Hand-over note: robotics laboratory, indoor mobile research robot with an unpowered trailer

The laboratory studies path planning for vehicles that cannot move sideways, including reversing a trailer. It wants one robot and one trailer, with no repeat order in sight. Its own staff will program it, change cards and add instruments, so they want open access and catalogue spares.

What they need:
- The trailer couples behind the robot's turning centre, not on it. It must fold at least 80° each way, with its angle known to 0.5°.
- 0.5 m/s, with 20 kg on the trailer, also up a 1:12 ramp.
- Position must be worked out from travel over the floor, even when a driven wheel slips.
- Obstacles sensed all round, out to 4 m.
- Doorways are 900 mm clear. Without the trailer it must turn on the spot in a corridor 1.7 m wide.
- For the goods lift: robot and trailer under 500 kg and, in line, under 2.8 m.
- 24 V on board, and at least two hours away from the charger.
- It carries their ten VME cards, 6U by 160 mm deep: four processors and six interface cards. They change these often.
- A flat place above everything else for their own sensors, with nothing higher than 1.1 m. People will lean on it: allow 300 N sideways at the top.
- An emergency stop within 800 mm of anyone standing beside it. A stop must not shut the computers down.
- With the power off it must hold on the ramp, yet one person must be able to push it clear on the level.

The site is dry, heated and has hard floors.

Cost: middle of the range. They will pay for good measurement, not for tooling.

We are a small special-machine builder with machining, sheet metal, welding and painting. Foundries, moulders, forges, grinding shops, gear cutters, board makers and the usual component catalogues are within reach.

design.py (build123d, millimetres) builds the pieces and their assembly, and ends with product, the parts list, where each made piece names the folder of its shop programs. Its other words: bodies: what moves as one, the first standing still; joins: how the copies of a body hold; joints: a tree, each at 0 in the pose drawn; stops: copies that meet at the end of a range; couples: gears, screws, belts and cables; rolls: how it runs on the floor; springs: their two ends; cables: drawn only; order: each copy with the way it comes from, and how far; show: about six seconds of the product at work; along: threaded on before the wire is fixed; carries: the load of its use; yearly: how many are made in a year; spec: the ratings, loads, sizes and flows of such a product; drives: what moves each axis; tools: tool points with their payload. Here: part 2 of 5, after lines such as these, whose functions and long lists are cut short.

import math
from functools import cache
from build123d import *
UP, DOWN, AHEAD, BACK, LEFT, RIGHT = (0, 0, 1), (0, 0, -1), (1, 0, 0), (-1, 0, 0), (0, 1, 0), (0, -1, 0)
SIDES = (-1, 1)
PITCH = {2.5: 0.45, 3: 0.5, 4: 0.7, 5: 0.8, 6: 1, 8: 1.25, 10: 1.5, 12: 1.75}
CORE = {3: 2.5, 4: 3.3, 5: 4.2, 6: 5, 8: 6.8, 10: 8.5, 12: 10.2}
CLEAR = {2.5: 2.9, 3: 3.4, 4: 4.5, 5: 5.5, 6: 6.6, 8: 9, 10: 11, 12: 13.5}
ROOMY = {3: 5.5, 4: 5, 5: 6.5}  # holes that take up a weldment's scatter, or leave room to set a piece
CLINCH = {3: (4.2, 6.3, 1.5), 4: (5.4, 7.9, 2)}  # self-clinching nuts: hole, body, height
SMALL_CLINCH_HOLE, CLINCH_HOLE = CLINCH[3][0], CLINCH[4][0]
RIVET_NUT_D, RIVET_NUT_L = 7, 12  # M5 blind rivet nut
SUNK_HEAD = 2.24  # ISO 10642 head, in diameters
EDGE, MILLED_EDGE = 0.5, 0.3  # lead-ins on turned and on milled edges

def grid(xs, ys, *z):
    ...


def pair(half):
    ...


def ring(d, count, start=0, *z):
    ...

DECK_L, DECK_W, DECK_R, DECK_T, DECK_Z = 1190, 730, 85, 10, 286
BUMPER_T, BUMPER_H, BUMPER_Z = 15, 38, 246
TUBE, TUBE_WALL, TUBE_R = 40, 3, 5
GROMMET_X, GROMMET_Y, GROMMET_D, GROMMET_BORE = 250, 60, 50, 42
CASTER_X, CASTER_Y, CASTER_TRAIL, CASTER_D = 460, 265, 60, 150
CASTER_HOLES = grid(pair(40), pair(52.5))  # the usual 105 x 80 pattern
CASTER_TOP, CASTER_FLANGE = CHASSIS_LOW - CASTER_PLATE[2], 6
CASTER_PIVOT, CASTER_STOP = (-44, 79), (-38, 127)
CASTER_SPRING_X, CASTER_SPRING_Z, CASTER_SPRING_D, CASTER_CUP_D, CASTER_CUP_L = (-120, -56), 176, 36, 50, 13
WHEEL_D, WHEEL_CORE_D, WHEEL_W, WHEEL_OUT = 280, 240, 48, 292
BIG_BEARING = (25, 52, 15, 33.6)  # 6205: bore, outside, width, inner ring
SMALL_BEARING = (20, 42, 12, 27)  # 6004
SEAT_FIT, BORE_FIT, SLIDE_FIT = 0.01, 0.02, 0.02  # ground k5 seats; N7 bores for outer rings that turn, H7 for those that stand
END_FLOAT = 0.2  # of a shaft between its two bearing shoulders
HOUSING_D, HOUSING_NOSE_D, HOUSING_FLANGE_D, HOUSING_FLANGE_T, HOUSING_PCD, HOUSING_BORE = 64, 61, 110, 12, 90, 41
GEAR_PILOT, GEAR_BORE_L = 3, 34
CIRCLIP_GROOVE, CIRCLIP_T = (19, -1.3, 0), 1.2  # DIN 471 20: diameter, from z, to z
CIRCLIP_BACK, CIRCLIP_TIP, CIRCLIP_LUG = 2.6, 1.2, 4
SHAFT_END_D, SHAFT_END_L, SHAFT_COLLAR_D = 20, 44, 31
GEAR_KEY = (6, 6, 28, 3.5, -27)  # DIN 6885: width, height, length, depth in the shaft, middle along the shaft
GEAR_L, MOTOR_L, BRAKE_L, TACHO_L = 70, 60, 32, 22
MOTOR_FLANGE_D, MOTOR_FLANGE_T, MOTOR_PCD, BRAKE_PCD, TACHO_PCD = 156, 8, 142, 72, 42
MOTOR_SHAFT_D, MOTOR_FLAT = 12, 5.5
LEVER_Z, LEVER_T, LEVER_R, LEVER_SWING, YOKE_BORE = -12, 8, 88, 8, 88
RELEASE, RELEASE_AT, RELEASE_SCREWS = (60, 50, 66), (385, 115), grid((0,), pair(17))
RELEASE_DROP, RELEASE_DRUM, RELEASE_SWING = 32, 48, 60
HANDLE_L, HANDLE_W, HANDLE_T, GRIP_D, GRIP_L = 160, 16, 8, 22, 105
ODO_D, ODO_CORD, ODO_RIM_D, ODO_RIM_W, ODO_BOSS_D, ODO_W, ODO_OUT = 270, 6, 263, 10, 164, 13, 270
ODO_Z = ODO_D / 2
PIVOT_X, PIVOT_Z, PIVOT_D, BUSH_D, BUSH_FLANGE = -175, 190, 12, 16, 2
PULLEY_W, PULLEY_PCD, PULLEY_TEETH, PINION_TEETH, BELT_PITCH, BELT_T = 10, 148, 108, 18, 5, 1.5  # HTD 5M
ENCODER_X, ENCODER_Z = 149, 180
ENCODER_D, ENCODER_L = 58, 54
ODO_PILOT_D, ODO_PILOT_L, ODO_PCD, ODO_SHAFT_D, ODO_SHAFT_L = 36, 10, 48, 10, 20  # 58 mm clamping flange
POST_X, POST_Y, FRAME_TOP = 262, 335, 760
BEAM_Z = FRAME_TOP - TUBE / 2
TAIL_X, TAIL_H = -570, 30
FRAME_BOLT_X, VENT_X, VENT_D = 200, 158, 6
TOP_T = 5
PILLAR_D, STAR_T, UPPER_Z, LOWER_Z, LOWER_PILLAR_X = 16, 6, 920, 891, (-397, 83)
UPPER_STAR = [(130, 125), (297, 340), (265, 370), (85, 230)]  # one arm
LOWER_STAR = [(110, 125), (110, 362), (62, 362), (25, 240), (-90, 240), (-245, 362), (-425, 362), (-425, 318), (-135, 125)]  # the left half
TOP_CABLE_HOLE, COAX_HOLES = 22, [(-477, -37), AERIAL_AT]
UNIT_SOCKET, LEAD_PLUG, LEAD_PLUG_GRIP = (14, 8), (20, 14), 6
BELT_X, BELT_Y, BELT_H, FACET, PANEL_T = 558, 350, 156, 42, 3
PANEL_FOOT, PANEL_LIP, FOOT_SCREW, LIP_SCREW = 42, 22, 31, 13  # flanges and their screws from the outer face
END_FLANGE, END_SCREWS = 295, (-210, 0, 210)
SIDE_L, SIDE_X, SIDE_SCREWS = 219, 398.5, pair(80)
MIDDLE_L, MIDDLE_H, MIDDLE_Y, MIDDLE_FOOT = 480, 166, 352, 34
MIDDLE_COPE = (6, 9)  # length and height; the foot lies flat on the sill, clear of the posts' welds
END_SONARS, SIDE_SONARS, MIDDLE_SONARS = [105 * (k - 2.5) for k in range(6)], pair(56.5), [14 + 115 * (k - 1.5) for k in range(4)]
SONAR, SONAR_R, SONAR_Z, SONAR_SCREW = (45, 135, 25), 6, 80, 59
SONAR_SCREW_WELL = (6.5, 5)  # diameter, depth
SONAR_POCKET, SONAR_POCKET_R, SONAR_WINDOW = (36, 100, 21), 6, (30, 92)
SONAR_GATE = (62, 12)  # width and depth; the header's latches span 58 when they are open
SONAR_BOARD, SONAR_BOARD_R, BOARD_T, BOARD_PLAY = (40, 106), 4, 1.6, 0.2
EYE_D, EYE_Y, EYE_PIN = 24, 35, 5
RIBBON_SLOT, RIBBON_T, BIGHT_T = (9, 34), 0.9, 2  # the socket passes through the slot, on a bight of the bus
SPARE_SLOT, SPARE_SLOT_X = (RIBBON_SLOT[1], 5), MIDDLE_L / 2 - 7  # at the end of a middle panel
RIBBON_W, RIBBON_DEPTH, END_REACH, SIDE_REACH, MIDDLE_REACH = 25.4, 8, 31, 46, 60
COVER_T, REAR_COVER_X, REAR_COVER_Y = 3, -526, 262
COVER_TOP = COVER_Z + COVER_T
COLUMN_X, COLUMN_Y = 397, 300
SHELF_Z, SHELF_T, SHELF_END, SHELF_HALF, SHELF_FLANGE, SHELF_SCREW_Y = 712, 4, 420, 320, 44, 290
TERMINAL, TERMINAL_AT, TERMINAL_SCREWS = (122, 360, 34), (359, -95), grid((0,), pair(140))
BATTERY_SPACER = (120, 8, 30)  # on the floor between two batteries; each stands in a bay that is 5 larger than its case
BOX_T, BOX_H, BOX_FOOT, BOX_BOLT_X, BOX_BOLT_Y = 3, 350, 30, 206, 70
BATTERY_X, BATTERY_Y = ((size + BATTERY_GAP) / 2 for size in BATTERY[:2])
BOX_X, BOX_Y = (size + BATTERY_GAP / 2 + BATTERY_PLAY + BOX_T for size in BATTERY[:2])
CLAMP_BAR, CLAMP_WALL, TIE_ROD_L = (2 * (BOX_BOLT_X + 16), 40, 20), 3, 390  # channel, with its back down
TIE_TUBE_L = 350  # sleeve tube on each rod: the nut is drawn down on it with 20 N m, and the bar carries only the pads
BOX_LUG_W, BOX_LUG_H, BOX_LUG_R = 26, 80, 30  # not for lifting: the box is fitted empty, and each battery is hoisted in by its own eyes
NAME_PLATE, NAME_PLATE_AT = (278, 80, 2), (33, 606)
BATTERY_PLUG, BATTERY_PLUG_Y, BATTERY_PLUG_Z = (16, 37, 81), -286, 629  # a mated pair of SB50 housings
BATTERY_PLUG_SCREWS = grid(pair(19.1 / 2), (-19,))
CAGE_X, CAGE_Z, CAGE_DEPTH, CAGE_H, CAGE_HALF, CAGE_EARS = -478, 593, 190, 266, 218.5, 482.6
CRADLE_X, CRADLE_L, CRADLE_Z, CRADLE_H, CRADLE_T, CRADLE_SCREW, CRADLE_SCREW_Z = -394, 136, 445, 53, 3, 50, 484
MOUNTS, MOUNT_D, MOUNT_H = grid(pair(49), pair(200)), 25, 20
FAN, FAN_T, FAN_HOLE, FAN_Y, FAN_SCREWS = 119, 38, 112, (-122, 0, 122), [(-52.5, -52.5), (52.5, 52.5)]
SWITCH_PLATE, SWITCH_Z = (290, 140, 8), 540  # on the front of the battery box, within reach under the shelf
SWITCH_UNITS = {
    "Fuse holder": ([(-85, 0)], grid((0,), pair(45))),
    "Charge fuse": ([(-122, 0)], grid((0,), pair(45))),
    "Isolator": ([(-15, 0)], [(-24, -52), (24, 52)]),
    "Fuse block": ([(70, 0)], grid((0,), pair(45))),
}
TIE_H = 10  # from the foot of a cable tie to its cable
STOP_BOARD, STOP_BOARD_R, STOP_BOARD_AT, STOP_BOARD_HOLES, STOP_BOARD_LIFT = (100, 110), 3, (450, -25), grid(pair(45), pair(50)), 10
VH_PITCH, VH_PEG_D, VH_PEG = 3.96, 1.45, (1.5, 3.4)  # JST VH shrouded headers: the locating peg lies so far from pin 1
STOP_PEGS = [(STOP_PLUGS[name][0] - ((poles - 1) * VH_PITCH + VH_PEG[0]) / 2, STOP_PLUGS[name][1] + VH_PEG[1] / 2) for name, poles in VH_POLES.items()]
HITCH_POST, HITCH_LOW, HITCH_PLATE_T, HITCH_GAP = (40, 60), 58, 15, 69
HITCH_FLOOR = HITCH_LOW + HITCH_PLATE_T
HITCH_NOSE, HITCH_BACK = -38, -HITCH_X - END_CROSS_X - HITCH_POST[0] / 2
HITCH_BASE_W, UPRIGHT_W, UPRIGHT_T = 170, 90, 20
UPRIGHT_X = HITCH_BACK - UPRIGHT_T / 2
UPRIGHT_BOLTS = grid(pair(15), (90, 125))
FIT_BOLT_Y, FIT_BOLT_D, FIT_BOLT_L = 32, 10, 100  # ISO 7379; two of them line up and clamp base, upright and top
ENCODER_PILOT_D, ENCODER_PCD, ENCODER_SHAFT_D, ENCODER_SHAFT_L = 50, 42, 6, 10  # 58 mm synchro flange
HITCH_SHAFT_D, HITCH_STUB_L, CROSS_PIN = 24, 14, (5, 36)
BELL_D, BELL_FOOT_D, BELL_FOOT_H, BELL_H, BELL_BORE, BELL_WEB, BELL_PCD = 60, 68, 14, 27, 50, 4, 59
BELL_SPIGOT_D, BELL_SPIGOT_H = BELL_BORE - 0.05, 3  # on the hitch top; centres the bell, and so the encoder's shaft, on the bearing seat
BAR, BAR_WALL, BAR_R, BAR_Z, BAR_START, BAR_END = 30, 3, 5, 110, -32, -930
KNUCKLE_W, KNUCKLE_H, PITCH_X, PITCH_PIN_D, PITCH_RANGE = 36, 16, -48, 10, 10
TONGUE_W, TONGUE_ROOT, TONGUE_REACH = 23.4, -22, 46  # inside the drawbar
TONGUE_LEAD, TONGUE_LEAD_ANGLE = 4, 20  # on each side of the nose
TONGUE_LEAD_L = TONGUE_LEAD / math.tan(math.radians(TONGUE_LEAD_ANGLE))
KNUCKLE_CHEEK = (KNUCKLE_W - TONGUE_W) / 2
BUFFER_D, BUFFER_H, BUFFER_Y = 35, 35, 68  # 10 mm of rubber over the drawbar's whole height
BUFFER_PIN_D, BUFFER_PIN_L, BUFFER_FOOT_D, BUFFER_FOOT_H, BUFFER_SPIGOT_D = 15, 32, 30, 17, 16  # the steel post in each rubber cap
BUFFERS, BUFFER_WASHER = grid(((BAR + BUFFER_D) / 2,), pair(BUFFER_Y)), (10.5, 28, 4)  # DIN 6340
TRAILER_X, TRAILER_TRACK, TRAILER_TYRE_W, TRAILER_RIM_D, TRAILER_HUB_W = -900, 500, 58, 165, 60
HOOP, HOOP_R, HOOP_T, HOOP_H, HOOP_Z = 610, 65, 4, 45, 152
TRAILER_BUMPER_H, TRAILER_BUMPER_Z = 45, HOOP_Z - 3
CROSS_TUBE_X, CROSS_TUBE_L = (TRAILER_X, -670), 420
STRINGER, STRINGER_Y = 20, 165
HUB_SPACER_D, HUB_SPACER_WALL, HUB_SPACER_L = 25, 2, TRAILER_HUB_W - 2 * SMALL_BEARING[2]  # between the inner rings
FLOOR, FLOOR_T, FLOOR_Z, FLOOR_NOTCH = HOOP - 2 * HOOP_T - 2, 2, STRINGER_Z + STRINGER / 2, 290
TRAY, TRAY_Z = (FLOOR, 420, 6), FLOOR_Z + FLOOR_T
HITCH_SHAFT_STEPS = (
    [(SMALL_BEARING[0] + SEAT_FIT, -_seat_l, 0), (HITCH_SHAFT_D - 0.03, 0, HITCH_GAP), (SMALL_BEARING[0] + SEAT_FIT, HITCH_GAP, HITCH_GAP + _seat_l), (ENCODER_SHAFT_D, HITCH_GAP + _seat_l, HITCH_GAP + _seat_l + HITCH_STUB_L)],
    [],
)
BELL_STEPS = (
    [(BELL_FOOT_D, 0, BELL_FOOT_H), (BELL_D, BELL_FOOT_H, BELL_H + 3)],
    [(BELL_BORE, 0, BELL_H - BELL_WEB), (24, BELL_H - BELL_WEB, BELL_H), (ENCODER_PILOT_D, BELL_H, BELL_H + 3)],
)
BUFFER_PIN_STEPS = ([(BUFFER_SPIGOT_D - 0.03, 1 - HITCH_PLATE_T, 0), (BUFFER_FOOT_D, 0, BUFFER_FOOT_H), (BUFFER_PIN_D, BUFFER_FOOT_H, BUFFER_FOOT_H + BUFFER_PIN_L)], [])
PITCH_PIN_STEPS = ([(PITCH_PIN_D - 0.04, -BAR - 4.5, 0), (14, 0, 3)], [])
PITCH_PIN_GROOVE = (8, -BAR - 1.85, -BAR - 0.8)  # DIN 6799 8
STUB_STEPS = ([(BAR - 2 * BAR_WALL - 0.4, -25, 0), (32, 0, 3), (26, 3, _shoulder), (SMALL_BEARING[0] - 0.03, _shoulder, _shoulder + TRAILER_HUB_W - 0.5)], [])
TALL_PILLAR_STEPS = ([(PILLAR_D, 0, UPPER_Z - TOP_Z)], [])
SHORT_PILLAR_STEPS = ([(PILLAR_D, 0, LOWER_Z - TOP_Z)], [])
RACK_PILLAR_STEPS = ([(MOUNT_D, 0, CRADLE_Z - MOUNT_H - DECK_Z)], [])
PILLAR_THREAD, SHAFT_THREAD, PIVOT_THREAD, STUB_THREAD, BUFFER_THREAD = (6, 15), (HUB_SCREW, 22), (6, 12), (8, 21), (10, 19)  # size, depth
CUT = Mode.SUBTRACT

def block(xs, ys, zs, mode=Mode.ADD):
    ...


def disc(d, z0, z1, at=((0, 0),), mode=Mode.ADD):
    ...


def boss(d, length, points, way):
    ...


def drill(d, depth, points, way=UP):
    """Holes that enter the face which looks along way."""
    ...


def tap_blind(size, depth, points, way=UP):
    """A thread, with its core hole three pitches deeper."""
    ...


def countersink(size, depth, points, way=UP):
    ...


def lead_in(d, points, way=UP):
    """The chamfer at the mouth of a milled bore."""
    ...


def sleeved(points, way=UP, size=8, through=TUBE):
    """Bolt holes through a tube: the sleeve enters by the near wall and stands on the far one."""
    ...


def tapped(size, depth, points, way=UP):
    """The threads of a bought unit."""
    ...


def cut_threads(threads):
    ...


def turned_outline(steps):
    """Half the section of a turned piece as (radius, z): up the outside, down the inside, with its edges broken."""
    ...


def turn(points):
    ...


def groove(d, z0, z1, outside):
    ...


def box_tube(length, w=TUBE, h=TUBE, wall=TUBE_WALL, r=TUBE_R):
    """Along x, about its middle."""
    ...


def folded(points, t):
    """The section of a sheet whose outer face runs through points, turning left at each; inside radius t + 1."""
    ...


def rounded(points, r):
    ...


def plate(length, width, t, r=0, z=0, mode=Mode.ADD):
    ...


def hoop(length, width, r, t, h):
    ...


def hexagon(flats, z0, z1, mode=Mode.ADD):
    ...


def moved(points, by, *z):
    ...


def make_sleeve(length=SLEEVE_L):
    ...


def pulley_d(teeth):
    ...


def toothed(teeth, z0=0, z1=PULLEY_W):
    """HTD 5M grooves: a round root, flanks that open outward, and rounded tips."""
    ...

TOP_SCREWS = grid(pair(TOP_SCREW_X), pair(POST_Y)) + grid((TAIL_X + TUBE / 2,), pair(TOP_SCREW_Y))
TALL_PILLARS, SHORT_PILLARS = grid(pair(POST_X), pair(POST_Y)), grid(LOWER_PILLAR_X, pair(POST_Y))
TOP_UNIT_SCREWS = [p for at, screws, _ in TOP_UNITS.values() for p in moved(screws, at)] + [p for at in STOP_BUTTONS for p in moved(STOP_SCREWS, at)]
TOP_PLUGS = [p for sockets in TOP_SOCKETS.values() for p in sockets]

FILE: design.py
def make_top_deck():
    front, half = POST_X + TUBE / 2, POST_Y + TUBE / 2
    with BuildPart() as part:
        extrude(rounded([(TAIL_X, -half), (front, -half), (front, half), (TAIL_X, half)], 5), TOP_T)
        disc(ROOMY[5], 0, TOP_T, TOP_SCREWS, CUT)
        disc(CLEAR[4], 0, TOP_T, TOP_UNIT_SCREWS, CUT)
        disc(TOP_CABLE_HOLE, 0, TOP_T, TOP_PLUGS + COAX_HOLES, CUT)
        countersink(6, TOP_T, moved(TALL_PILLARS + SHORT_PILLARS, (0, 0), 0), DOWN)
    return part.part


def pillar(steps):
    with BuildPart() as part:
        turn(turned_outline(steps))
        tap_blind(*PILLAR_THREAD, [(0, 0, steps[0][-1][2])])
        tap_blind(*PILLAR_THREAD, [(0, 0, 0)], DOWN)
    return part.part


def make_tall_pillar():
    return pillar(TALL_PILLAR_STEPS)


def make_short_pillar():
    return pillar(SHORT_PILLAR_STEPS)


def make_rack_pillar():
    return pillar(RACK_PILLAR_STEPS)


def make_upper_star():
    half = UPPER_STAR + [(-x, y) for x, y in UPPER_STAR[::-1]]
    with BuildPart() as part:
        extrude(rounded(half + [(-x, -y) for x, y in half], 18), STAR_T)
        disc(CLEAR[6], 0, STAR_T, TALL_PILLARS, CUT)
    return part.part


def make_lower_star():
    """The two rear tall pillars pass through it."""
    with BuildPart() as part:
        extrude(rounded(LOWER_STAR[1:] + [(x, -y) for x, y in LOWER_STAR[:0:-1]], 18), STAR_T)
        disc(CLEAR[6], 0, STAR_T, SHORT_PILLARS, CUT)
        disc(PILLAR_D + 2, 0, STAR_T, TALL_PILLARS[:2], CUT)
    return part.part


# ---- Sonar belt. A panel stands on z = 0 and looks toward -y; a sonar looks along its z, with its plug toward -x.
def sonar_place(u, flipped=False, face=Location()):
    return face * Location(Plane((u, 0, SONAR_Z), x_dir=BACK if flipped else AHEAD, z_dir=RIGHT))


FACETS = [Pos(s * (BELT_Y - FACET / 2), FACET / 2) * Rot(0, 0, s * 45) for s in SIDES]
END_ROW = [sonar_place(u, flipped=True) for u in END_SONARS]
CORNER_ROW = [sonar_place(0, s > 0, facet) for s, facet in zip(SIDES, FACETS)]
SIDE_ROW, MIDDLE_ROW = [sonar_place(u) for u in SIDE_SONARS], [sonar_place(u) for u in MIDDLE_SONARS]


def sonar_openings(row, reach=None):
    """Behind each sonar a window and two holes for clinch nuts, and beside it a slot for its socket and ribbon."""
    with BuildSketch(mode=Mode.PRIVATE) as openings:
        RectangleRounded(*SONAR_WINDOW, 3)
        with Locations(*SONAR_SCREWS):
            Circle(SMALL_CLINCH_HOLE / 2)
        if reach:
            with Locations((BIGHT_T - reach, 0)):
                RectangleRounded(*RIBBON_SLOT, 1.5)
    extrude([face for place in row for face in (place * openings.sketch).faces()], -PANEL_T, mode=CUT)


def channel(length, screws):
    """A sonar panel's web, with its foot for the deck and its lip for the cover."""
    extrude(Plane.YZ * folded([(PANEL_LIP, BELT_H), (0, BELT_H), (0, 0), (PANEL_FOOT, 0)], PANEL_T), length / 2, both=True)
    drill(CLEAR[5], PANEL_T, grid(screws, (FOOT_SCREW,), PANEL_T))
    drill(CLINCH_HOLE, PANEL_T, grid(screws, (LIP_SCREW,), BELT_H))


def make_end_panel():
    knee, relief = BELT_Y - FACET, 3 * PANEL_T
    with BuildPart() as part:
        extrude(folded([(-BELT_Y, FACET), (-knee, 0), (knee, 0), (BELT_Y, FACET)], PANEL_T), BELT_H, dir=UP)
        for z in (0, BELT_H - relief):
            block(pair(END_FLANGE + PANEL_T), (0, PANEL_T), (z, z + relief), CUT)
        channel(2 * END_FLANGE, END_SCREWS)
        sonar_openings(END_ROW, END_REACH)
        sonar_openings(CORNER_ROW)
    return part.part


def make_side_panel():
    with BuildPart() as part:
        channel(SIDE_L, SIDE_SCREWS)
        sonar_openings(SIDE_ROW, SIDE_REACH)
    return part.part


def make_middle_panel():
    with BuildPart() as part:
        extrude(Plane.YZ * folded([(0, MIDDLE_H), (0, 0), (MIDDLE_FOOT, 0)], PANEL_T), MIDDLE_L / 2, both=True)
        for x in (-MIDDLE_L / 2, MIDDLE_L / 2 - MIDDLE_COPE[0]):
            block((x, x + MIDDLE_COPE[0]), (0, MIDDLE_FOOT), (0, MIDDLE_COPE[1]), CUT)
        drill(CLEAR[8], PANEL_T, grid(pair(FRAME_BOLT_X), (MIDDLE_Y - POST_Y,), PANEL_T))
        sonar_openings(MIDDLE_ROW, MIDDLE_REACH)
        with BuildSketch(Plane.XZ):
            with Locations((SPARE_SLOT_X, SONAR_Z)):
                SlotOverall(*SPARE_SLOT, rotation=90)
        extrude(amount=-PANEL_T, mode=CUT)
    return part.part


COVER_EDGE = [(SIDE_X - SIDE_L / 2, -BELT_Y), (BELT_X - FACET, -BELT_Y), (BELT_X, FACET - BELT_Y)]
COVER_EDGE += [(x, -y) for x, y in COVER_EDGE[::-1]]
COVER_SCREWS = grid((BELT_X - LIP_SCREW,), END_SCREWS) + grid([SIDE_X + u for u in SIDE_SCREWS], pair(BELT_Y - LIP_SCREW))


def make_front_cover():
    with BuildPart() as part:
        extrude(rounded(COVER_EDGE, 4), COVER_T)
        disc(ROOMY[4], 0, COVER_T, COVER_SCREWS, CUT)
        disc(CLEAR[8], 0, COVER_T, grid((COLUMN_X,), pair(COLUMN_Y)), CUT)
    return part.part


def make_rear_cover():
    """Drawn facing forward, like the front cover; it is open round the rack."""
    x0, x1 = COVER_EDGE[0][0], -REAR_COVER_X
    with BuildPart() as part:
        extrude(rounded(COVER_EDGE + [(x0, REAR_COVER_Y), (x1, REAR_COVER_Y), (x1, -REAR_COVER_Y), (x0, -REAR_COVER_Y)], 4), COVER_T)
        disc(ROOMY[4], 0, COVER_T, COVER_SCREWS, CUT)
    return part.part


SONAR_RECESS = (SONAR_BOARD[0] + 2 * BOARD_PLAY, SONAR_BOARD[1] + 2 * BOARD_PLAY, BOARD_T + BOARD_PLAY)
EYES, SONAR_SCREWS = grid((0,), pair(EYE_Y)), grid((0,), pair(SONAR_SCREW))
EYE_PINS = grid(pair(EYE_PIN), pair(EYE_Y))


def make_sonar_housing():
    with BuildPart() as part:
        plate(*SONAR, SONAR_R)
        plate(*SONAR_POCKET, r=SONAR_POCKET_R, mode=CUT)
        plate(*SONAR_RECESS, r=SONAR_BOARD_R, mode=CUT)
        block((-SONAR[0], 0), pair(SONAR_GATE[0] / 2), (0, SONAR_GATE[1]), CUT)
        disc(EYE_D, 0, SONAR[2], EYES, CUT)
        disc(CLEAR[3], 0, SONAR[2], SONAR_SCREWS, CUT)
        drill(*SONAR_SCREW_WELL, moved(SONAR_SCREWS, (0, 0), SONAR[2]))
    return part.part


def make_sonar_board():
    with BuildPart() as part:
        plate(*SONAR_BOARD, BOARD_T, SONAR_BOARD_R)
        disc(1, 0, BOARD_T, EYE_PINS, CUT)
    return part.part


def make_stop_board():
    with BuildPart() as part:
        plate(*STOP_BOARD, BOARD_T, STOP_BOARD_R)
        disc(3.2, 0, BOARD_T, STOP_BOARD_HOLES, CUT)
        disc(VH_PEG_D, 0, BOARD_T, STOP_PEGS, CUT)
    return part.part


# ---- Battery box
def make_battery_trough():
    with BuildPart() as part:
        extrude(Plane.YZ * folded([(-BOX_Y, BOX_H), (-BOX_Y, 0), (BOX_Y, 0), (BOX_Y, BOX_H)], BOX_T), BOX_X - BOX_T, both=True)
        with BuildSketch(Plane.XZ.offset(BOX_Y), Plane.XZ.offset(BOX_T - BOX_Y)):  # a lug on each side
            with Locations((0, BOX_H)):
                SlotOverall(2 * BOX_LUG_H, BOX_LUG_W, rotation=90)
                Rectangle(BOX_LUG_W + 2 * BOX_LUG_R, 2 * BOX_LUG_R)
            with Locations(*grid(pair(BOX_LUG_W / 2 + BOX_LUG_R), (BOX_H + BOX_LUG_R,))):
                Circle(BOX_LUG_R, mode=CUT)
        extrude(amount=-BOX_T)
    return part.part


def make_battery_wall():
    """Its inner face is x = 0."""
    with BuildPart() as part:
        extrude(Plane.XZ * folded([(0, BOX_H), (0, 0), (BOX_T + BOX_FOOT, 0)], BOX_T), BOX_Y, both=True)
        drill(CLEAR[8], BOX_T, grid((BOX_BOLT_X - BOX_X + BOX_T,), pair(BOX_BOLT_Y) + pair(BATTERY_Y), BOX_T))
        drill(3, BOX_T, [(BOX_T, s * BATTERY_PLUG_Y + y, BATTERY_PLUG_Z + z - DECK_Z) for s in SIDES for y, z in BATTERY_PLUG_SCREWS], AHEAD)  # drilled for either end
    return part.part


SWITCH_SCREWS = [p for (at,), screws in SWITCH_UNITS.values() for p in moved(screws, at)]


def make_switch_plate():
    with BuildPart() as part:
        plate(*SWITCH_PLATE, r=8)
        disc(4, 0, SWITCH_PLATE[2], SWITCH_SCREWS, CUT)
    return part.part


def make_battery_spacer():
    with BuildPart() as part:
        plate(*BATTERY_SPACER)
    return part.part


def make_clamp_bar():
    length, width, height = CLAMP_BAR
    with BuildPart() as part:
        plate(length, width, height)
        plate(length, width - 2 * CLAMP_WALL, height, z=CLAMP_WALL, mode=CUT)
        disc(CLEAR[8], 0, CLAMP_WALL, grid(pair(BOX_BOLT_X), (0,)), CUT)
    return part.part


def make_tie_tube():
    return make_sleeve(TIE_TUBE_L)


def make_name_plate():
    with BuildPart() as part:
        plate(*NAME_PLATE, r=2)
    return part.part


# ---- Rack cradle and front shelf
def make_rack_cradle():
    half = CAGE_HALF + CRADLE_T
    with BuildPart() as part:
        extrude(Plane.YZ * folded([(-half, CRADLE_H), (-half, 0), (half, 0), (half, CRADLE_H)], CRADLE_T), CRADLE_L / 2, both=True)
        disc(FAN_HOLE, 0, CRADLE_T, grid((0,), FAN_Y), CUT)
        disc(CLINCH_HOLE, 0, CRADLE_T, [p for y in FAN_Y for p in moved(FAN_SCREWS, (0, y))], CUT)
        disc(CLEAR[6], 0, CRADLE_T, MOUNTS, CUT)
        drill(CLEAR[4], 2 * half, grid(pair(CRADLE_SCREW), (half,), CRADLE_SCREW_Z - CRADLE_Z), LEFT)
    return part.part


_slot = [(4, 15), (4, 13), (8, 13), (8, 10), (4, 6), (-4, 6), (-8, 10), (-8, 13), (-4, 13), (-4, 15), (-14, 15), (-15, 14)]  # 30 x 30 profile, slot 8
COLUMN_OUTLINE = [p for turns in range(4) for x, y in _slot for p in [((x, y), (-y, x), (-x, -y), (y, -x))[turns]]]
COLUMN_L, COLUMN_THREAD = SHELF_Z - COVER_TOP, (8, 20)


def make_column():
    with BuildPart() as part:
        with BuildSketch():
            Polygon(*COLUMN_OUTLINE, align=None)
            Circle(CORE[8] / 2, mode=CUT)
        extrude(amount=COLUMN_L)
        drill(*COLUMN_THREAD, [(0, 0, COLUMN_L)])
        drill(*COLUMN_THREAD, [(0, 0, 0)], DOWN)
    return part.part


SHELF_X = POST_X + TUBE / 2


def make_shelf():
    with BuildPart() as part:
        extrude(Plane.XZ * folded([(0, SHELF_FLANGE), (0, 0), (SHELF_END - SHELF_X, 0)], SHELF_T), SHELF_HALF, both=True)
        fillet(part.edges().filter_by(Axis.Z).group_by(Axis.X)[-1], 8)
        disc(CLEAR[8], 0, SHELF_T, grid((COLUMN_X - SHELF_X,), pair(COLUMN_Y)), CUT)
        disc(CLEAR[4], 0, SHELF_T, moved(TERMINAL_SCREWS, (TERMINAL_AT[0] - SHELF_X, TERMINAL_AT[1])), CUT)
        disc(CLEAR[5], 0, SHELF_T, moved(RELEASE_SCREWS, (RELEASE_AT[0] - SHELF_X, RELEASE_AT[1])), CUT)
        disc(TOP_CABLE_HOLE, 0, SHELF_T, [(TERMINAL_AT[0] - SHELF_X, TERMINAL_AT[1])], CUT)
        drill(ROOMY[5], SHELF_T, grid((SHELF_T,), pair(SHELF_SCREW_Y), BEAM_Z - SHELF_Z), AHEAD)
    return part.part


# ---- Hitch
HITCH_SEAT, HITCH_LIP_BORE = SMALL_BEARING[1] + SLIDE_FIT, SMALL_BEARING[1] - 6


def hitch_plate(width, mouth, way, end_play=0):
    extrude(rounded([(HITCH_NOSE, -width / 2), (HITCH_BACK, -width / 2), (HITCH_BACK, width / 2), (HITCH_NOSE, width / 2)], 6), HITCH_PLATE_T)
    drill(HITCH_SEAT, SMALL_BEARING[2] + end_play, [(0, 0, mouth)], way)
    lead_in(HITCH_SEAT, [(0, 0, mouth)], way)
    disc(HITCH_LIP_BORE, 0, HITCH_PLATE_T, mode=CUT)
    disc(FIT_BOLT_D, 0, HITCH_PLATE_T, grid((UPRIGHT_X,), pair(FIT_BOLT_Y)), CUT)


def make_hitch_base():
    with BuildPart() as part:
        hitch_plate(HITCH_BASE_W, HITCH_PLATE_T, UP)
        disc(BUFFER_SPIGOT_D, 0, HITCH_PLATE_T, BUFFERS, CUT)
    return part.part


def make_hitch_top():
    with BuildPart() as part:
        hitch_plate(UPRIGHT_W, 0, DOWN, end_play=END_FLOAT)
        disc(BELL_SPIGOT_D, HITCH_PLATE_T, HITCH_PLATE_T + BELL_SPIGOT_H)
        chamfer(part.edges().sort_by(Axis.Z)[-1], MILLED_EDGE)
        disc(HITCH_LIP_BORE, HITCH_PLATE_T, HITCH_PLATE_T + BELL_SPIGOT_H, mode=CUT)
        disc(CLEAR[4], 0, HITCH_PLATE_T, ring(BELL_PCD, 3, 60), CUT)
    return part.part


def make_hitch_upright():
    """Lying flat: x across the robot, y up, z forward."""
    with BuildPart() as part:
        block(pair(UPRIGHT_W / 2), (0, HITCH_GAP), (0, UPRIGHT_T))
        disc(8, 0, UPRIGHT_T, moved(UPRIGHT_BOLTS, (0, -HITCH_FLOOR)), CUT)
        drill(FIT_BOLT_D, HITCH_GAP, grid(pair(FIT_BOLT_Y), (HITCH_GAP,), UPRIGHT_T / 2), LEFT)
    return part.part


def make_buffer_pin():
    """A screw from below draws its foot down on the hitch base."""
    with BuildPart() as part:
        turn(turned_outline(BUFFER_PIN_STEPS))
        tap_blind(*BUFFER_THREAD, [(0, 0, BUFFER_PIN_STEPS[0][0][1])], DOWN)
    return part.part


def make_hitch_shaft():
    with BuildPart() as part:
        turn(turned_outline(HITCH_SHAFT_STEPS))
        drill(CROSS_PIN[0], HITCH_SHAFT_D, [(0, HITCH_SHAFT_D / 2, BAR_Z - HITCH_FLOOR)], LEFT)
    return part.part


def knuckle_outline():
    """The tongue's slanted flanks meet the drawbar's inside corners and end its pitch."""
    nose, tip, half = KNUCKLE_W / 2, PITCH_X - TONGUE_REACH, KNUCKLE_H / 2
    corner, slant = BAR_R - BAR_WALL, math.radians(PITCH_RANGE)
    room = (BAR / 2 - BAR_R + math.sqrt(corner ** 2 - (TONGUE_W / 2 - BAR / 2 + BAR_R) ** 2)) / math.cos(slant)
    upper = [(nose, half), (PITCH_X - (room - half) / math.tan(slant), half), (tip, room - TONGUE_REACH * math.tan(slant))]
    return rounded(upper + [(x, -y) for x, y in upper[::-1]], 2)


def make_knuckle():
    """Lying on its side, y up."""
    nose, half, tip = KNUCKLE_W / 2, KNUCKLE_H / 2, PITCH_X - TONGUE_REACH
    with BuildPart() as part:
        extrude(knuckle_outline(), KNUCKLE_W)
        for z in (0, KNUCKLE_W - KNUCKLE_CHEEK):
            block((tip, TONGUE_ROOT), pair(half), (z, z + KNUCKLE_CHEEK), CUT)
        with BuildSketch(Plane.XZ):  # the nose finds the drawbar from either side
            for s in SIDES:
                side = nose + s * TONGUE_W / 2
                Polygon(*[(tip, side), (tip, side - s * TONGUE_LEAD), (tip + TONGUE_LEAD_L, side)][::s], align=None)
        extrude(amount=half, both=True, mode=CUT)
        drill(HITCH_SHAFT_D, KNUCKLE_H, [(0, -half, nose)], RIGHT)
        lead_in(HITCH_SHAFT_D, [(0, -half, nose)], RIGHT)
        disc(CROSS_PIN[0], 0, KNUCKLE_W, mode=CUT)
        disc(PITCH_PIN_D, 0, KNUCKLE_W, [(PITCH_X, 0)], CUT)
    return part.part


BELL_WINDOW_D, BELL_WINDOW_Z = 6, (7, 19)


def make_encoder_bell():
    """A key reaches the coupling's two set screws through its wall."""
    with BuildPart() as part:
        turn(turned_outline(BELL_STEPS))
        disc(CLEAR[4], BELL_H - BELL_WEB, BELL_H, ring(ENCODER_PCD, 3), CUT)
        tap_blind(4, 7, ring(BELL_PCD, 3, 60, 0), DOWN)
        drill(BELL_WINDOW_D, BELL_FOOT_D / 2, [(0, BELL_FOOT_D / 2, z) for z in BELL_WINDOW_Z], LEFT)
    return part.part


def make_pitch_pin():
    with BuildPart() as part:
        turn(turned_outline(PITCH_PIN_STEPS))
        groove(*PITCH_PIN_GROOVE, PITCH_PIN_D)
    return part.part


# ---- Trailer
def make_drawbar():
    with BuildPart() as part:
        box_tube(BAR_START - BAR_END, BAR, BAR, BAR_WALL, BAR_R)
        drill(PITCH_PIN_D, BAR, [(PITCH_X - (BAR_START + BAR_END) / 2, BAR / 2, 0)], LEFT)
    return part.part


def make_cross_tube():
    with BuildPart() as part:
        box_tube(CROSS_TUBE_L, BAR, BAR, BAR_WALL, BAR_R)
        sleeved(grid(pair(STRINGER_Y), (0,), BAR / 2), size=6, through=BAR)
    return part.part


def make_stub_axle():
    with BuildPart() as part:
        turn(turned_outline(STUB_STEPS))
        tap_blind(*STUB_THREAD, [(0, 0, STUB_STEPS[0][-1][2])])
    return part.part


def make_trailer_hoop():
    with BuildPart() as part:
        hoop(HOOP, HOOP, HOOP_R, HOOP_T, HOOP_H)
        split(bisect_by=Plane.XZ)
    return part.part


def make_stringer():
    """Each thread takes a screw from the cross tube below and one from the board above."""
    with BuildPart() as part:
        Box(HOOP - 2 * HOOP_T, STRINGER, STRINGER)
        drill(6, STRINGER, [(x - TRAILER_X, 0, STRINGER / 2) for x in CROSS_TUBE_X])
    return part.part


def make_hub_spacer():
    with BuildPart() as part:
        disc(HUB_SPACER_D, 0, HUB_SPACER_L)
        disc(HUB_SPACER_D - 2 * HUB_SPACER_WALL, 0, HUB_SPACER_L, mode=CUT)
    return part.part


TRAY_HOLES = grid([x - TRAILER_X for x in CROSS_TUBE_X], pair(STRINGER_Y))


def make_trailer_floor():
    with BuildPart() as part:
        with BuildSketch():
            RectangleRounded(FLOOR, FLOOR, HOOP_R - HOOP_T - 1)
            with Locations(*grid((0,), pair(FLOOR / 2))):
                RectangleRounded(FLOOR_NOTCH, FLOOR - TRAY[1], 10, mode=CUT)
        extrude(amount=FLOOR_T)
        disc(CLEAR[6], 0, FLOOR_T, TRAY_HOLES, CUT)
    return part.part


def make_trailer_board():
    with BuildPart() as part:
        plate(*TRAY, r=5)
        countersink(6, TRAY[2], moved(TRAY_HOLES, (0, 0), TRAY[2]))
    return part.part


# ---- Standard parts
KEY_FLATS = {3: 2.5, 4: 3, 5: 4, 6: 5, 8: 6, 10: 8, 12: 10}
CAP_HEAD = {3: 5.5, 4: 7, 5: 8.5, 6: 10, 8: 13, 10: 16, 12: 18}
BUTTON_HEAD = {3: 5.7, 4: 7.6, 5: 9.5, 6: 10.5, 8: 14}
HEX_HEAD = {3: (5.5, 2), 10: (16, 6.4)}
NUT = {8: (13, 6.8, 9.2), 10: (16, 8.4, 11.4)}  # across flats, height, height with the nylon ring
WASHER = {8: (8.4, 16, 1.6), 10: (10.5, 20, 2)}  # ISO 7089
WIDE_WASHER = {3: (3.2, 9, 0.8), 6: (6.4, 18, 1.6), 8: (8.4, 24, 2), 10: (10.5, 30, 2.5)}  # DIN 9021
LOCK_WASHER = (13, 19.5, 2.5)  # wedge-locking pair for M12
E_CLIP = {8: (16, 1), 9: (18.5, 1.1)}


def sizes_of(name):
    return [float(n) for n in name.split()[1].lstrip("M").split("x")]


@cache
def make_standard(name):
    kind, (d, *rest) = name.split()[0], sizes_of(name)
    with BuildPart() as part:
        if kind in ("ISO4762", "ISO7380", "ISO7045", "ISO10642", "ISO4017", "ISO4026", "ROD"):
            disc(d, -rest[0], 0)
        if kind == "ISO4762":
            disc(CAP_HEAD[d], 0, d)
            hexagon(KEY_FLATS[d], 0.45 * d, d, CUT)
        elif kind == "ISO7045":
            turn([(0, 0), (d, 0), (d, 0.38 * d), (0.58 * d, 0.84 * d), (0, 0.84 * d)])
        elif kind == "ISO7380":
            r, h = BUTTON_HEAD[d] / 2, 0.55 * d
            turn([(0, 0), (r, 0), (r, 0.15 * h), (0.85 * r, 0.55 * h), (0.5 * r, h), (0, h)])
            hexagon(0.6 * d, 0.3 * h, h, CUT)
        elif kind == "ISO10642":
            r = SUNK_HEAD * d / 2
            turn([(0, -r), (r, 0), (0, 0)])
            hexagon(0.65 * d, -0.44 * d, 0, CUT)
        elif kind == "ISO4017":
            hexagon(HEX_HEAD[d][0], 0, HEX_HEAD[d][1])
        elif kind == "ISO7089":
            disc(WASHER[d][1], 0, WASHER[d][2])
            disc(WASHER[d][0], 0, WASHER[d][2], mode=CUT)
        elif kind == "CLINCH":
            hole, body, height = CLINCH[d]
            disc(body, 0, height)
            disc(hole, -0.9, 0)
            disc(d, -0.9, height, mode=CUT)
        elif kind == "ISO4026":
            hexagon(d / 2, -0.6 * d, 0, CUT)
        elif kind in ("ISO4032", "ISO7040"):
            flats, height, locked = NUT[d]
            hexagon(flats, 0, height)
            if kind == "ISO7040":
                disc(0.9 * flats, height, locked)
            disc(d, 0, locked, mode=CUT)
        elif kind == "DIN6799":
            outside, t = E_CLIP[d]
            disc(outside, 0, t)
            disc(d, 0, t, mode=CUT)
            block((0, outside), pair(0.4 * d), (0, t), CUT)
        elif kind == "ISO2338":
            r, tip, length = d / 2, d / 10, rest[0]
            turn([(0, 0), (r - tip, 0), (r, tip), (r, length - tip), (r - tip, length), (0, length)])
    return part.part


def sleeve(bore, outside, length, edge=0):
    with BuildPart() as part:
        disc(outside, 0, length)
        disc(bore, 0, length, mode=CUT)
        if edge:
            chamfer(part.edges().filter_by(GeomType.CIRCLE), edge)
    return part.part


def make_inner_ring(bearing):
    return sleeve(bearing[0], bearing[3], bearing[2], 0.3)


def make_outer_ring(bearing):
    return sleeve(bearing[3] + 0.6, bearing[1], bearing[2], 0.3)


def make_key(key):
    """Its underside is x = 0, its length runs along z."""
    with BuildPart() as part:
        with BuildSketch(Plane.YZ):
            SlotOverall(key[2], key[0], rotation=90)
        extrude(amount=key[1])
    return part.part


def make_bush():
    with BuildPart() as part:
        disc(22, 0, BUSH_FLANGE)
        disc(BUSH_D + 0.04, -12, 0)
        disc(PIVOT_D, -12, BUSH_FLANGE, mode=CUT)
    return part.part

def make_grommet(hole=GROMMET_D, bore=GROMMET_BORE):
    with BuildPart() as part:
        disc(hole, -DECK_T, 0)
        disc(hole + 8, 0, 3)
        disc(hole + 3, -DECK_T - 1.5, -DECK_T)
        disc(bore, -DECK_T - 1.5, 3, mode=CUT)
    return part.part


def make_lead_bush():
    with BuildPart() as part:
        disc(TOP_CABLE_HOLE + 0.4, -TOP_T, 0)
        disc(TOP_CABLE_HOLE + 4, 0, 1.5)
        disc(TOP_CABLE_HOLE - 4, -TOP_T, 1.5, mode=CUT)
    return part.part


def make_lead_plug():  # its key and latch are left off
    with BuildPart() as part:
        disc(LEAD_PLUG[0], 0, LEAD_PLUG[1])
        chamfer(part.edges().sort_by(Axis.Z)[0], 2)
        drill(UNIT_SOCKET[0], LEAD_PLUG_GRIP, [(0, 0, LEAD_PLUG[1])])
    return part.part


def make_cable_tie():
    """The cable runs along x."""
    with BuildPart() as part:
        plate(25, 25, 2, 3)
        block(pair(2), pair(3), (2, TIE_H))
        boss(9, 4, [(-2, 0, TIE_H)], AHEAD)
        drill(6.5, 4, [(2, 0, TIE_H)], AHEAD)
    return part.part


RIVET_NUT_THREADS = tapped(5, 7, [(0, 0, 7 - RIVET_NUT_L)])


def make_rivet_nut():  # its flush head and the bulge behind the wall are left off
    with BuildPart() as part:
        disc(RIVET_NUT_D, -RIVET_NUT_L, 0)
        disc(CLEAR[5], 7 - RIVET_NUT_L, 0, mode=CUT)
        cut_threads(RIVET_NUT_THREADS)
    return part.part


def make_bearing_clip():
    bore = CIRCLIP_GROOVE[0]
    lugs = grid((bore / 2 + CIRCLIP_LUG / 2 - 0.5,), pair(CIRCLIP_LUG / 2 + 0.5))
    with BuildPart() as part:
        disc(bore + CIRCLIP_BACK + CIRCLIP_TIP, 0, CIRCLIP_T, [((CIRCLIP_TIP - CIRCLIP_BACK) / 2, 0)])
        disc(CIRCLIP_LUG, 0, CIRCLIP_T, lugs)
        disc(2, 0, CIRCLIP_T, lugs, CUT)
        disc(bore, 0, CIRCLIP_T, mode=CUT)
        block((0, bore), pair(1), (0, CIRCLIP_T), CUT)
    return part.part


FIT_BOLT_THREADS = [{"male": True, "d": 8, "pitch": PITCH[8], "from": [0, 0, -FIT_BOLT_L], "to": [0, 0, -FIT_BOLT_L - 13]}]


def make_fit_bolt():
    with BuildPart() as part:
        disc(16, 0, 7)
        hexagon(5, 3, 7, CUT)
        disc(FIT_BOLT_D - 0.03, -FIT_BOLT_L, 0)
        disc(8, FIT_BOLT_THREADS[0]["to"][2], -FIT_BOLT_L)
    return part.part


def make_tube_plug():  # it grips by ribs, which are left off
    with BuildPart() as part:
        plate(TUBE, TAIL_H, 3, TUBE_R)
        plate(TUBE - 2 * TUBE_WALL, TAIL_H - 2 * TUBE_WALL, 12, TUBE_R - TUBE_WALL, z=-12)
    return part.part


def bumper(length, width, r, h):
    with BuildPart() as part:
        plate(length + 2 * BUMPER_T, width + 2 * BUMPER_T, h, r + BUMPER_T)
        fillet(part.edges().filter_by(Plane.XY), 11)
        plate(length, width, h, r, mode=CUT)
    return part.part


def make_bumper():
    return bumper(DECK_L, DECK_W, DECK_R, BUMPER_H)


def make_trailer_bumper():
    return bumper(HOOP, HOOP, HOOP_R, TRAILER_BUMPER_H)


def stud(size, length):
    return [{"male": True, "d": size, "pitch": PITCH[size], "from": [0, 0, 0], "to": [0, 0, -length]}]


STUD_L = 10
MOUNT_THREADS = tapped(6, 8, [(0, 0, MOUNT_H)])


def make_buffer():
    with BuildPart() as part:
        disc(BUFFER_D, 0, BUFFER_H)
        fillet(part.edges().sort_by(Axis.Z)[-1], 5)
        disc(BUFFER_PIN_D - 0.3, 0, BUFFER_PIN_L, mode=CUT)
    return part.part


def make_rack_mount():
    with BuildPart() as part:
        disc(MOUNT_D, 0, MOUNT_H)
        disc(6, -STUD_L, 0)
        cut_threads(MOUNT_THREADS)
    return part.part


# ---- Bought units of the drive: each has its mounting face on z = 0 and extends toward -z; x is up
GEAR_THREADS = tapped(8, 16, ring(HOUSING_PCD, 4, 45, 0)) + tapped(6, 10, ring(MOTOR_PCD, 4, 45, -GEAR_L), DOWN)
MOTOR_THREADS = tapped(4, 10, ring(BRAKE_PCD, 3, 60, -MOTOR_L), DOWN)
BRAKE_THREADS = tapped(3, 10, ring(TACHO_PCD, 2, 90, -BRAKE_L), DOWN)
GEAR_SPLIT, MOTOR_PILOT_D = -42, 60


def flatted(z0, z1, mode=Mode.ADD, tight=0):
    """The motor shaft with its flat, or a bore for it."""
    with BuildSketch(mode=Mode.PRIVATE) as section:
        Circle((MOTOR_SHAFT_D - tight) / 2)
        with Locations((MOTOR_FLAT, 0)):
            Rectangle(MOTOR_SHAFT_D, MOTOR_SHAFT_D, align=(Align.MIN, Align.CENTER), mode=CUT)
    extrude(Pos(0, 0, z0) * section.sketch, z1 - z0, mode=mode)


def make_gearbox_case():
    with BuildPart() as part:
        disc(HOUSING_D - 0.03, 0, GEAR_PILOT)
        disc(HOUSING_FLANGE_D, 10 - GEAR_L, 0)
        disc(MOTOR_FLANGE_D, -GEAR_L, 10 - GEAR_L)
        disc(BIG_BEARING[1] - 6, 0, GEAR_PILOT, mode=CUT)
        disc(40.1, GEAR_SPLIT - 0.5, 0, mode=CUT)
        disc(48.1, GEAR_SPLIT + 3.95, GEAR_SPLIT + 12.05, mode=CUT)
        disc(24.1, -GEAR_L, GEAR_SPLIT, mode=CUT)
        disc(MOTOR_PILOT_D, -GEAR_L, 3 - GEAR_L, mode=CUT)
        cut_threads(GEAR_THREADS)
    return part.part


def make_gearbox_output():
    with BuildPart() as part:
        disc(40, GEAR_SPLIT, 0)
        disc(48, GEAR_SPLIT + 4, GEAR_SPLIT + 12)  # planet carrier
        disc(SHAFT_COLLAR_D, 0, GEAR_PILOT)
        disc(SHAFT_END_D, -GEAR_BORE_L, GEAR_PILOT, mode=CUT)
        disc(16.1, GEAR_SPLIT, GEAR_SPLIT + 5, mode=CUT)
        block((0, SHAFT_END_D / 2 + 2.8), pair(GEAR_KEY[0] / 2), (-GEAR_BORE_L, GEAR_PILOT), CUT)
    return part.part


def make_gearbox_input():
    with BuildPart() as part:
        disc(24, 4 - GEAR_L, GEAR_SPLIT - 0.1)
        disc(16, GEAR_SPLIT - 1, GEAR_SPLIT + 4.9)  # sun wheel
        flatted(-GEAR_L, GEAR_SPLIT - 3, CUT, tight=0.03)
    return part.part


def make_motor_stator():
    with BuildPart() as part:
        disc(MOTOR_PILOT_D - 0.03, 0, 2.5)
        disc(MOTOR_FLANGE_D, -MOTOR_FLANGE_T, 0)
        disc(128, -MOTOR_L, -MOTOR_FLANGE_T)
        block((58, 76), pair(16), (-48, -20))  # brush and terminal box
        disc(114, -39, -27, mode=CUT)
        disc(MOTOR_SHAFT_D + 0.1, -MOTOR_L, 2.5, mode=CUT)
        disc(CLEAR[6], -MOTOR_FLANGE_T, 0, ring(MOTOR_PCD, 4, 45), CUT)
        cut_threads(MOTOR_THREADS)
    return part.part


def make_motor_rotor():
    with BuildPart() as part:
        flatted(4 - MOTOR_L - BRAKE_L - TACHO_L, 24)
        disc(MOTOR_SHAFT_D, -MOTOR_L, 2.5)
        disc(110, -37, -29)  # flat armature
    return part.part


def make_brake_body():
    with BuildPart() as part:
        disc(84, -BRAKE_L, 0)
        for s in SIDES:
            drill(6.1, 6, [(0, s * 42, LEVER_Z)], (0, s, 0))  # for the lever's pins
        disc(58, -10, -3, mode=CUT)
        disc(22, -BRAKE_L, 0, mode=CUT)
        disc(CLEAR[4], -BRAKE_L, 0, ring(BRAKE_PCD, 3, 60), CUT)
        cut_threads(BRAKE_THREADS)
    return part.part


def make_brake_lever():
    """A yoke on two pins: drawn away from the motor, it lifts the armature plate against the brake's springs."""
    zs = (LEVER_Z - LEVER_T / 2, LEVER_Z + LEVER_T / 2)
    with BuildPart() as part:
        disc(YOKE_BORE + 8, *zs)
        block((0, LEVER_R + 6), pair(6), zs)
        disc(YOKE_BORE, *zs, mode=CUT)
        block((-YOKE_BORE, -6), pair(YOKE_BORE), zs, CUT)
        for s in SIDES:
            boss(6, 8, [(0, s * (YOKE_BORE / 2 + 1), LEVER_Z)], (0, -s, 0))
        disc(2.5, *zs, [(LEVER_R, 0)], CUT)
    return part.part


RELEASE_THREADS, RELEASE_WIRE_Z = tapped(5, 12, moved(RELEASE_SCREWS, (0, 0), 0)), -RELEASE_DROP - RELEASE_DRUM / 2


def make_release_case():
    """It hangs from z = 0; the two ends of its slot stop the handle. Return spring and position switch are inside."""
    with BuildPart() as part:
        plate(*RELEASE, 4, -RELEASE[2])
        with BuildSketch(Plane.XZ):
            with Locations((0, -RELEASE_DROP)):
                Circle(RELEASE_DRUM / 2 + 0.2)
                for k in range(5):
                    Rectangle(HANDLE_L, HANDLE_W, -k * RELEASE_SWING / 4, (Align.MIN, Align.CENTER))
                Circle(5, mode=CUT)
        extrude(amount=HANDLE_T / 2 + 0.2, both=True, mode=CUT)
        drill(3, RELEASE[0] / 2, [(-RELEASE[0] / 2, 0, RELEASE_WIRE_Z)], BACK)
        cut_threads(RELEASE_THREADS)
    return part.part


def make_release_handle():
    """Level, as when it is held up."""
    with BuildPart() as part:
        with BuildSketch(Plane.XZ):
            Circle(RELEASE_DRUM / 2)
            Rectangle(HANDLE_L - 1, HANDLE_W, align=(Align.MIN, Align.CENTER))
            Circle(5.05, mode=CUT)
        extrude(amount=HANDLE_T / 2, both=True)
        boss(GRIP_D, GRIP_L, [(HANDLE_L, 0, 0)], BACK)
        fillet(part.edges().sort_by(Axis.X)[-1], 5)
    return part.part


def make_brake_disc():
    with BuildPart() as part:
        disc(21, -18, -1)
        disc(56, -9.5, -3.5)
        flatted(-18, 0, CUT, tight=0.03)
    return part.part


def make_motor_encoder():
    with BuildPart() as part:
        disc(52, -TACHO_L, 0)
        block((24, 34), pair(8), (-17, -5))  # socket
        disc(32, -14, -6, mode=CUT)
        disc(17, 2 - TACHO_L, 0, mode=CUT)
        disc(CLEAR[3], -TACHO_L, 0, ring(TACHO_PCD, 2, 90), CUT)
    return part.part


def make_code_disc():
    with BuildPart() as part:
        disc(16, -12, -4)  # clamping hub
        disc(30, -10.5, -9.5)
        flatted(-12, 0, CUT, tight=0.02)
    return part.part


def make_drive_tyre():
    with BuildPart() as part:
        disc(WHEEL_D, 0, WHEEL_W)
        fillet(part.edges().filter_by(GeomType.CIRCLE), 5)
        disc(WHEEL_CORE_D, 0, WHEEL_W, mode=CUT)
    return part.part


# ---- Bought parts of the odometers and the hitch
ENCODER_THREADS = tapped(4, 8, ring(ENCODER_PCD, 3, 0, 0))
ODO_THREADS = tapped(3, 6, ring(ODO_PCD, 3, 0, 0))
ODO_FLAT = ODO_SHAFT_D / 2 - 0.5
PINION_HUB_D, PINION_SCREW_Z = 20, PULLEY_W + 5
PINION_THREADS = tapped(3, 5.5, [(PINION_HUB_D / 2, 0, PINION_SCREW_Z)], AHEAD)


def make_odometer_tyre():  # as fitted, stretched by 3%
    with BuildPart() as part:
        Torus((ODO_D - ODO_CORD) / 2, ODO_CORD / 2)
    return part.part


def encoder_case(pilot_d, pilot_from, pilot_to, shaft_d, threads):
    with BuildPart() as part:
        disc(ENCODER_D, -ENCODER_L, pilot_from)
        fillet(part.edges().sort_by(Axis.Z)[0], 3)
        disc(pilot_d - 0.03, pilot_from, pilot_to)
        disc(shaft_d + 0.1, -30.5, pilot_to, mode=CUT)
        disc(20, -20.5, -17.5, mode=CUT)
        cut_threads(threads)
    return part.part


def make_odometer_encoder():
    return encoder_case(ODO_PILOT_D, 0, ODO_PILOT_L, ODO_SHAFT_D, ODO_THREADS)


def make_hitch_encoder():
    return encoder_case(ENCODER_PILOT_D, -4, 0, ENCODER_SHAFT_D, ENCODER_THREADS)


def encoder_shaft(d, length):
    disc(d, -30, length)
    disc(19, -20, -18)


def make_odometer_encoder_shaft():
    end = ODO_PILOT_L + ODO_SHAFT_L
    with BuildPart() as part:
        encoder_shaft(ODO_SHAFT_D, end)
        block((ODO_FLAT, ODO_SHAFT_D), pair(ODO_SHAFT_D), (end - 15, end), CUT)
    return part.part


def make_hitch_encoder_shaft():
    with BuildPart() as part:
        encoder_shaft(ENCODER_SHAFT_D, ENCODER_SHAFT_L)
    return part.part


def make_encoder_plug():
    with BuildPart() as part:
        disc(22, 0, 14)
        disc(14, 14, 24)
    return part.part


def make_encoder_pulley():
    """18-5M-09: 14.5 over the flanges, 20 over the hub."""
    low, flange = PULLEY_W / 2 - 14.5 / 2, 1.25
    with BuildPart() as part:
        toothed(PINION_TEETH, low, low + 14.5)
        for z in (low, low + 14.5 - flange):
            disc(32, z, z + flange)
        disc(PINION_HUB_D, low, low + 20)
        disc(ODO_SHAFT_D + 0.02, low, low + 20, mode=CUT)
        cut_threads(PINION_THREADS)
    return part.part


def make_odometer_belt():  # only its back is drawn; the teeth are left off
    """About the ring wheel's axis, with the encoder on its x axis."""
    span = math.hypot(ENCODER_X, ENCODER_Z - ODO_Z)
    with BuildPart() as part:
        for more, mode in ((BELT_T, Mode.ADD), (0, CUT)):
            big, small = pulley_d(PULLEY_TEETH) / 2 + more, pulley_d(PINION_TEETH) / 2 + more
            c = (big - small) / span
            s = math.sqrt(1 - c * c)
            a, b = (big * c, big * s), (span + small * c, small * s)
            with BuildSketch():
                with BuildLine():
                    ThreePointArc(a, (-big, 0), (a[0], -a[1]))
                    Line((a[0], -a[1]), (b[0], -b[1]))
                    ThreePointArc((b[0], -b[1]), (span + small, 0), b)
                    Line(b, a)
                make_face()
            extrude(amount=PULLEY_W / 2 - 0.5, both=True, mode=mode)
    return part.part


COUPLING_L, COUPLING_D, COUPLING_Z = 19, 16, 3
COUPLING_SCREWS = [(0, COUPLING_D / 2, z - COUPLING_Z) for z in BELL_WINDOW_Z]
COUPLING_THREADS = tapped(3, 6, COUPLING_SCREWS, LEFT)


def make_coupling():
    with BuildPart() as part:
        disc(COUPLING_D, 0, COUPLING_L)
        for z in (7.5, 9.5, 11.5):
            groove(12, z, z + 1, COUPLING_D)
        disc(ENCODER_SHAFT_D + 0.02, 0, COUPLING_L, mode=CUT)
        cut_threads(COUPLING_THREADS)
    return part.part


# ---- Sprung twin-wheel caster, about its swivel on the floor; it trails toward +x
RACE_Z, FORK_TOP, FORK_HALF, FORK_T, ARM_HALF = 212, 205, 32, 5, 8
CASTER_AXLE = (CASTER_TRAIL, CASTER_D / 2)


def make_caster_top():
    with BuildPart() as part:
        plate(110, 135, CASTER_FLANGE, 12, CASTER_TOP - CASTER_FLANGE)
        disc(84, RACE_Z, CASTER_TOP - CASTER_FLANGE)
        disc(20, FORK_TOP - FORK_T, RACE_Z)
        disc(CLEAR[10], RACE_Z, CASTER_TOP, CASTER_HOLES, CUT)
    return part.part


def make_caster_fork():
    back, seat, half = -85, CASTER_SPRING_X[0], CASTER_CUP_D / 2 - 3
    cheek = [(back, FORK_TOP), (back, 92), (-38, 56), (-24, 62), (-24, 138), (22, 188), (28, FORK_TOP)]
    with BuildPart() as part:
        extrude(Plane.XZ * rounded(cheek, 4), FORK_HALF, both=True)
        block((back + FORK_T, 40), pair(FORK_HALF - FORK_T), (0, FORK_TOP - FORK_T), CUT)
        block((seat - FORK_T, back + FORK_T), pair(12), (FORK_TOP - FORK_T, FORK_TOP))  # a strap carries the spring's seat
        block((seat - FORK_T, seat), pair(12), (CASTER_SPRING_Z, FORK_TOP))
        boss(CASTER_SPRING_D + 2, FORK_T, [(seat, 0, CASTER_SPRING_Z)], BACK)
        boss(CASTER_CUP_D, CASTER_CUP_L, [(back, 0, CASTER_SPRING_Z)], BACK)
        drill(2 * half, CASTER_CUP_L + FORK_T, [(back + FORK_T, 0, CASTER_SPRING_Z)], AHEAD)
        disc(90, FORK_TOP - FORK_T, RACE_Z)
        disc(20.1, FORK_TOP - FORK_T, RACE_Z, mode=CUT)
        for (x, z), d in ((CASTER_PIVOT, 12), (CASTER_STOP, 10)):
            boss(d, 2 * FORK_HALF, [(x, -FORK_HALF, z)], LEFT)
            for s in SIDES:
                boss(17, 5, [(x, s * FORK_HALF, z)], (0, s, 0))
        for s in SIDES:
            boss(20, FORK_HALF - ARM_HALF - 0.2, [(CASTER_PIVOT[0], s * (ARM_HALF + 0.2), CASTER_PIVOT[1])], (0, s, 0))
    return part.part
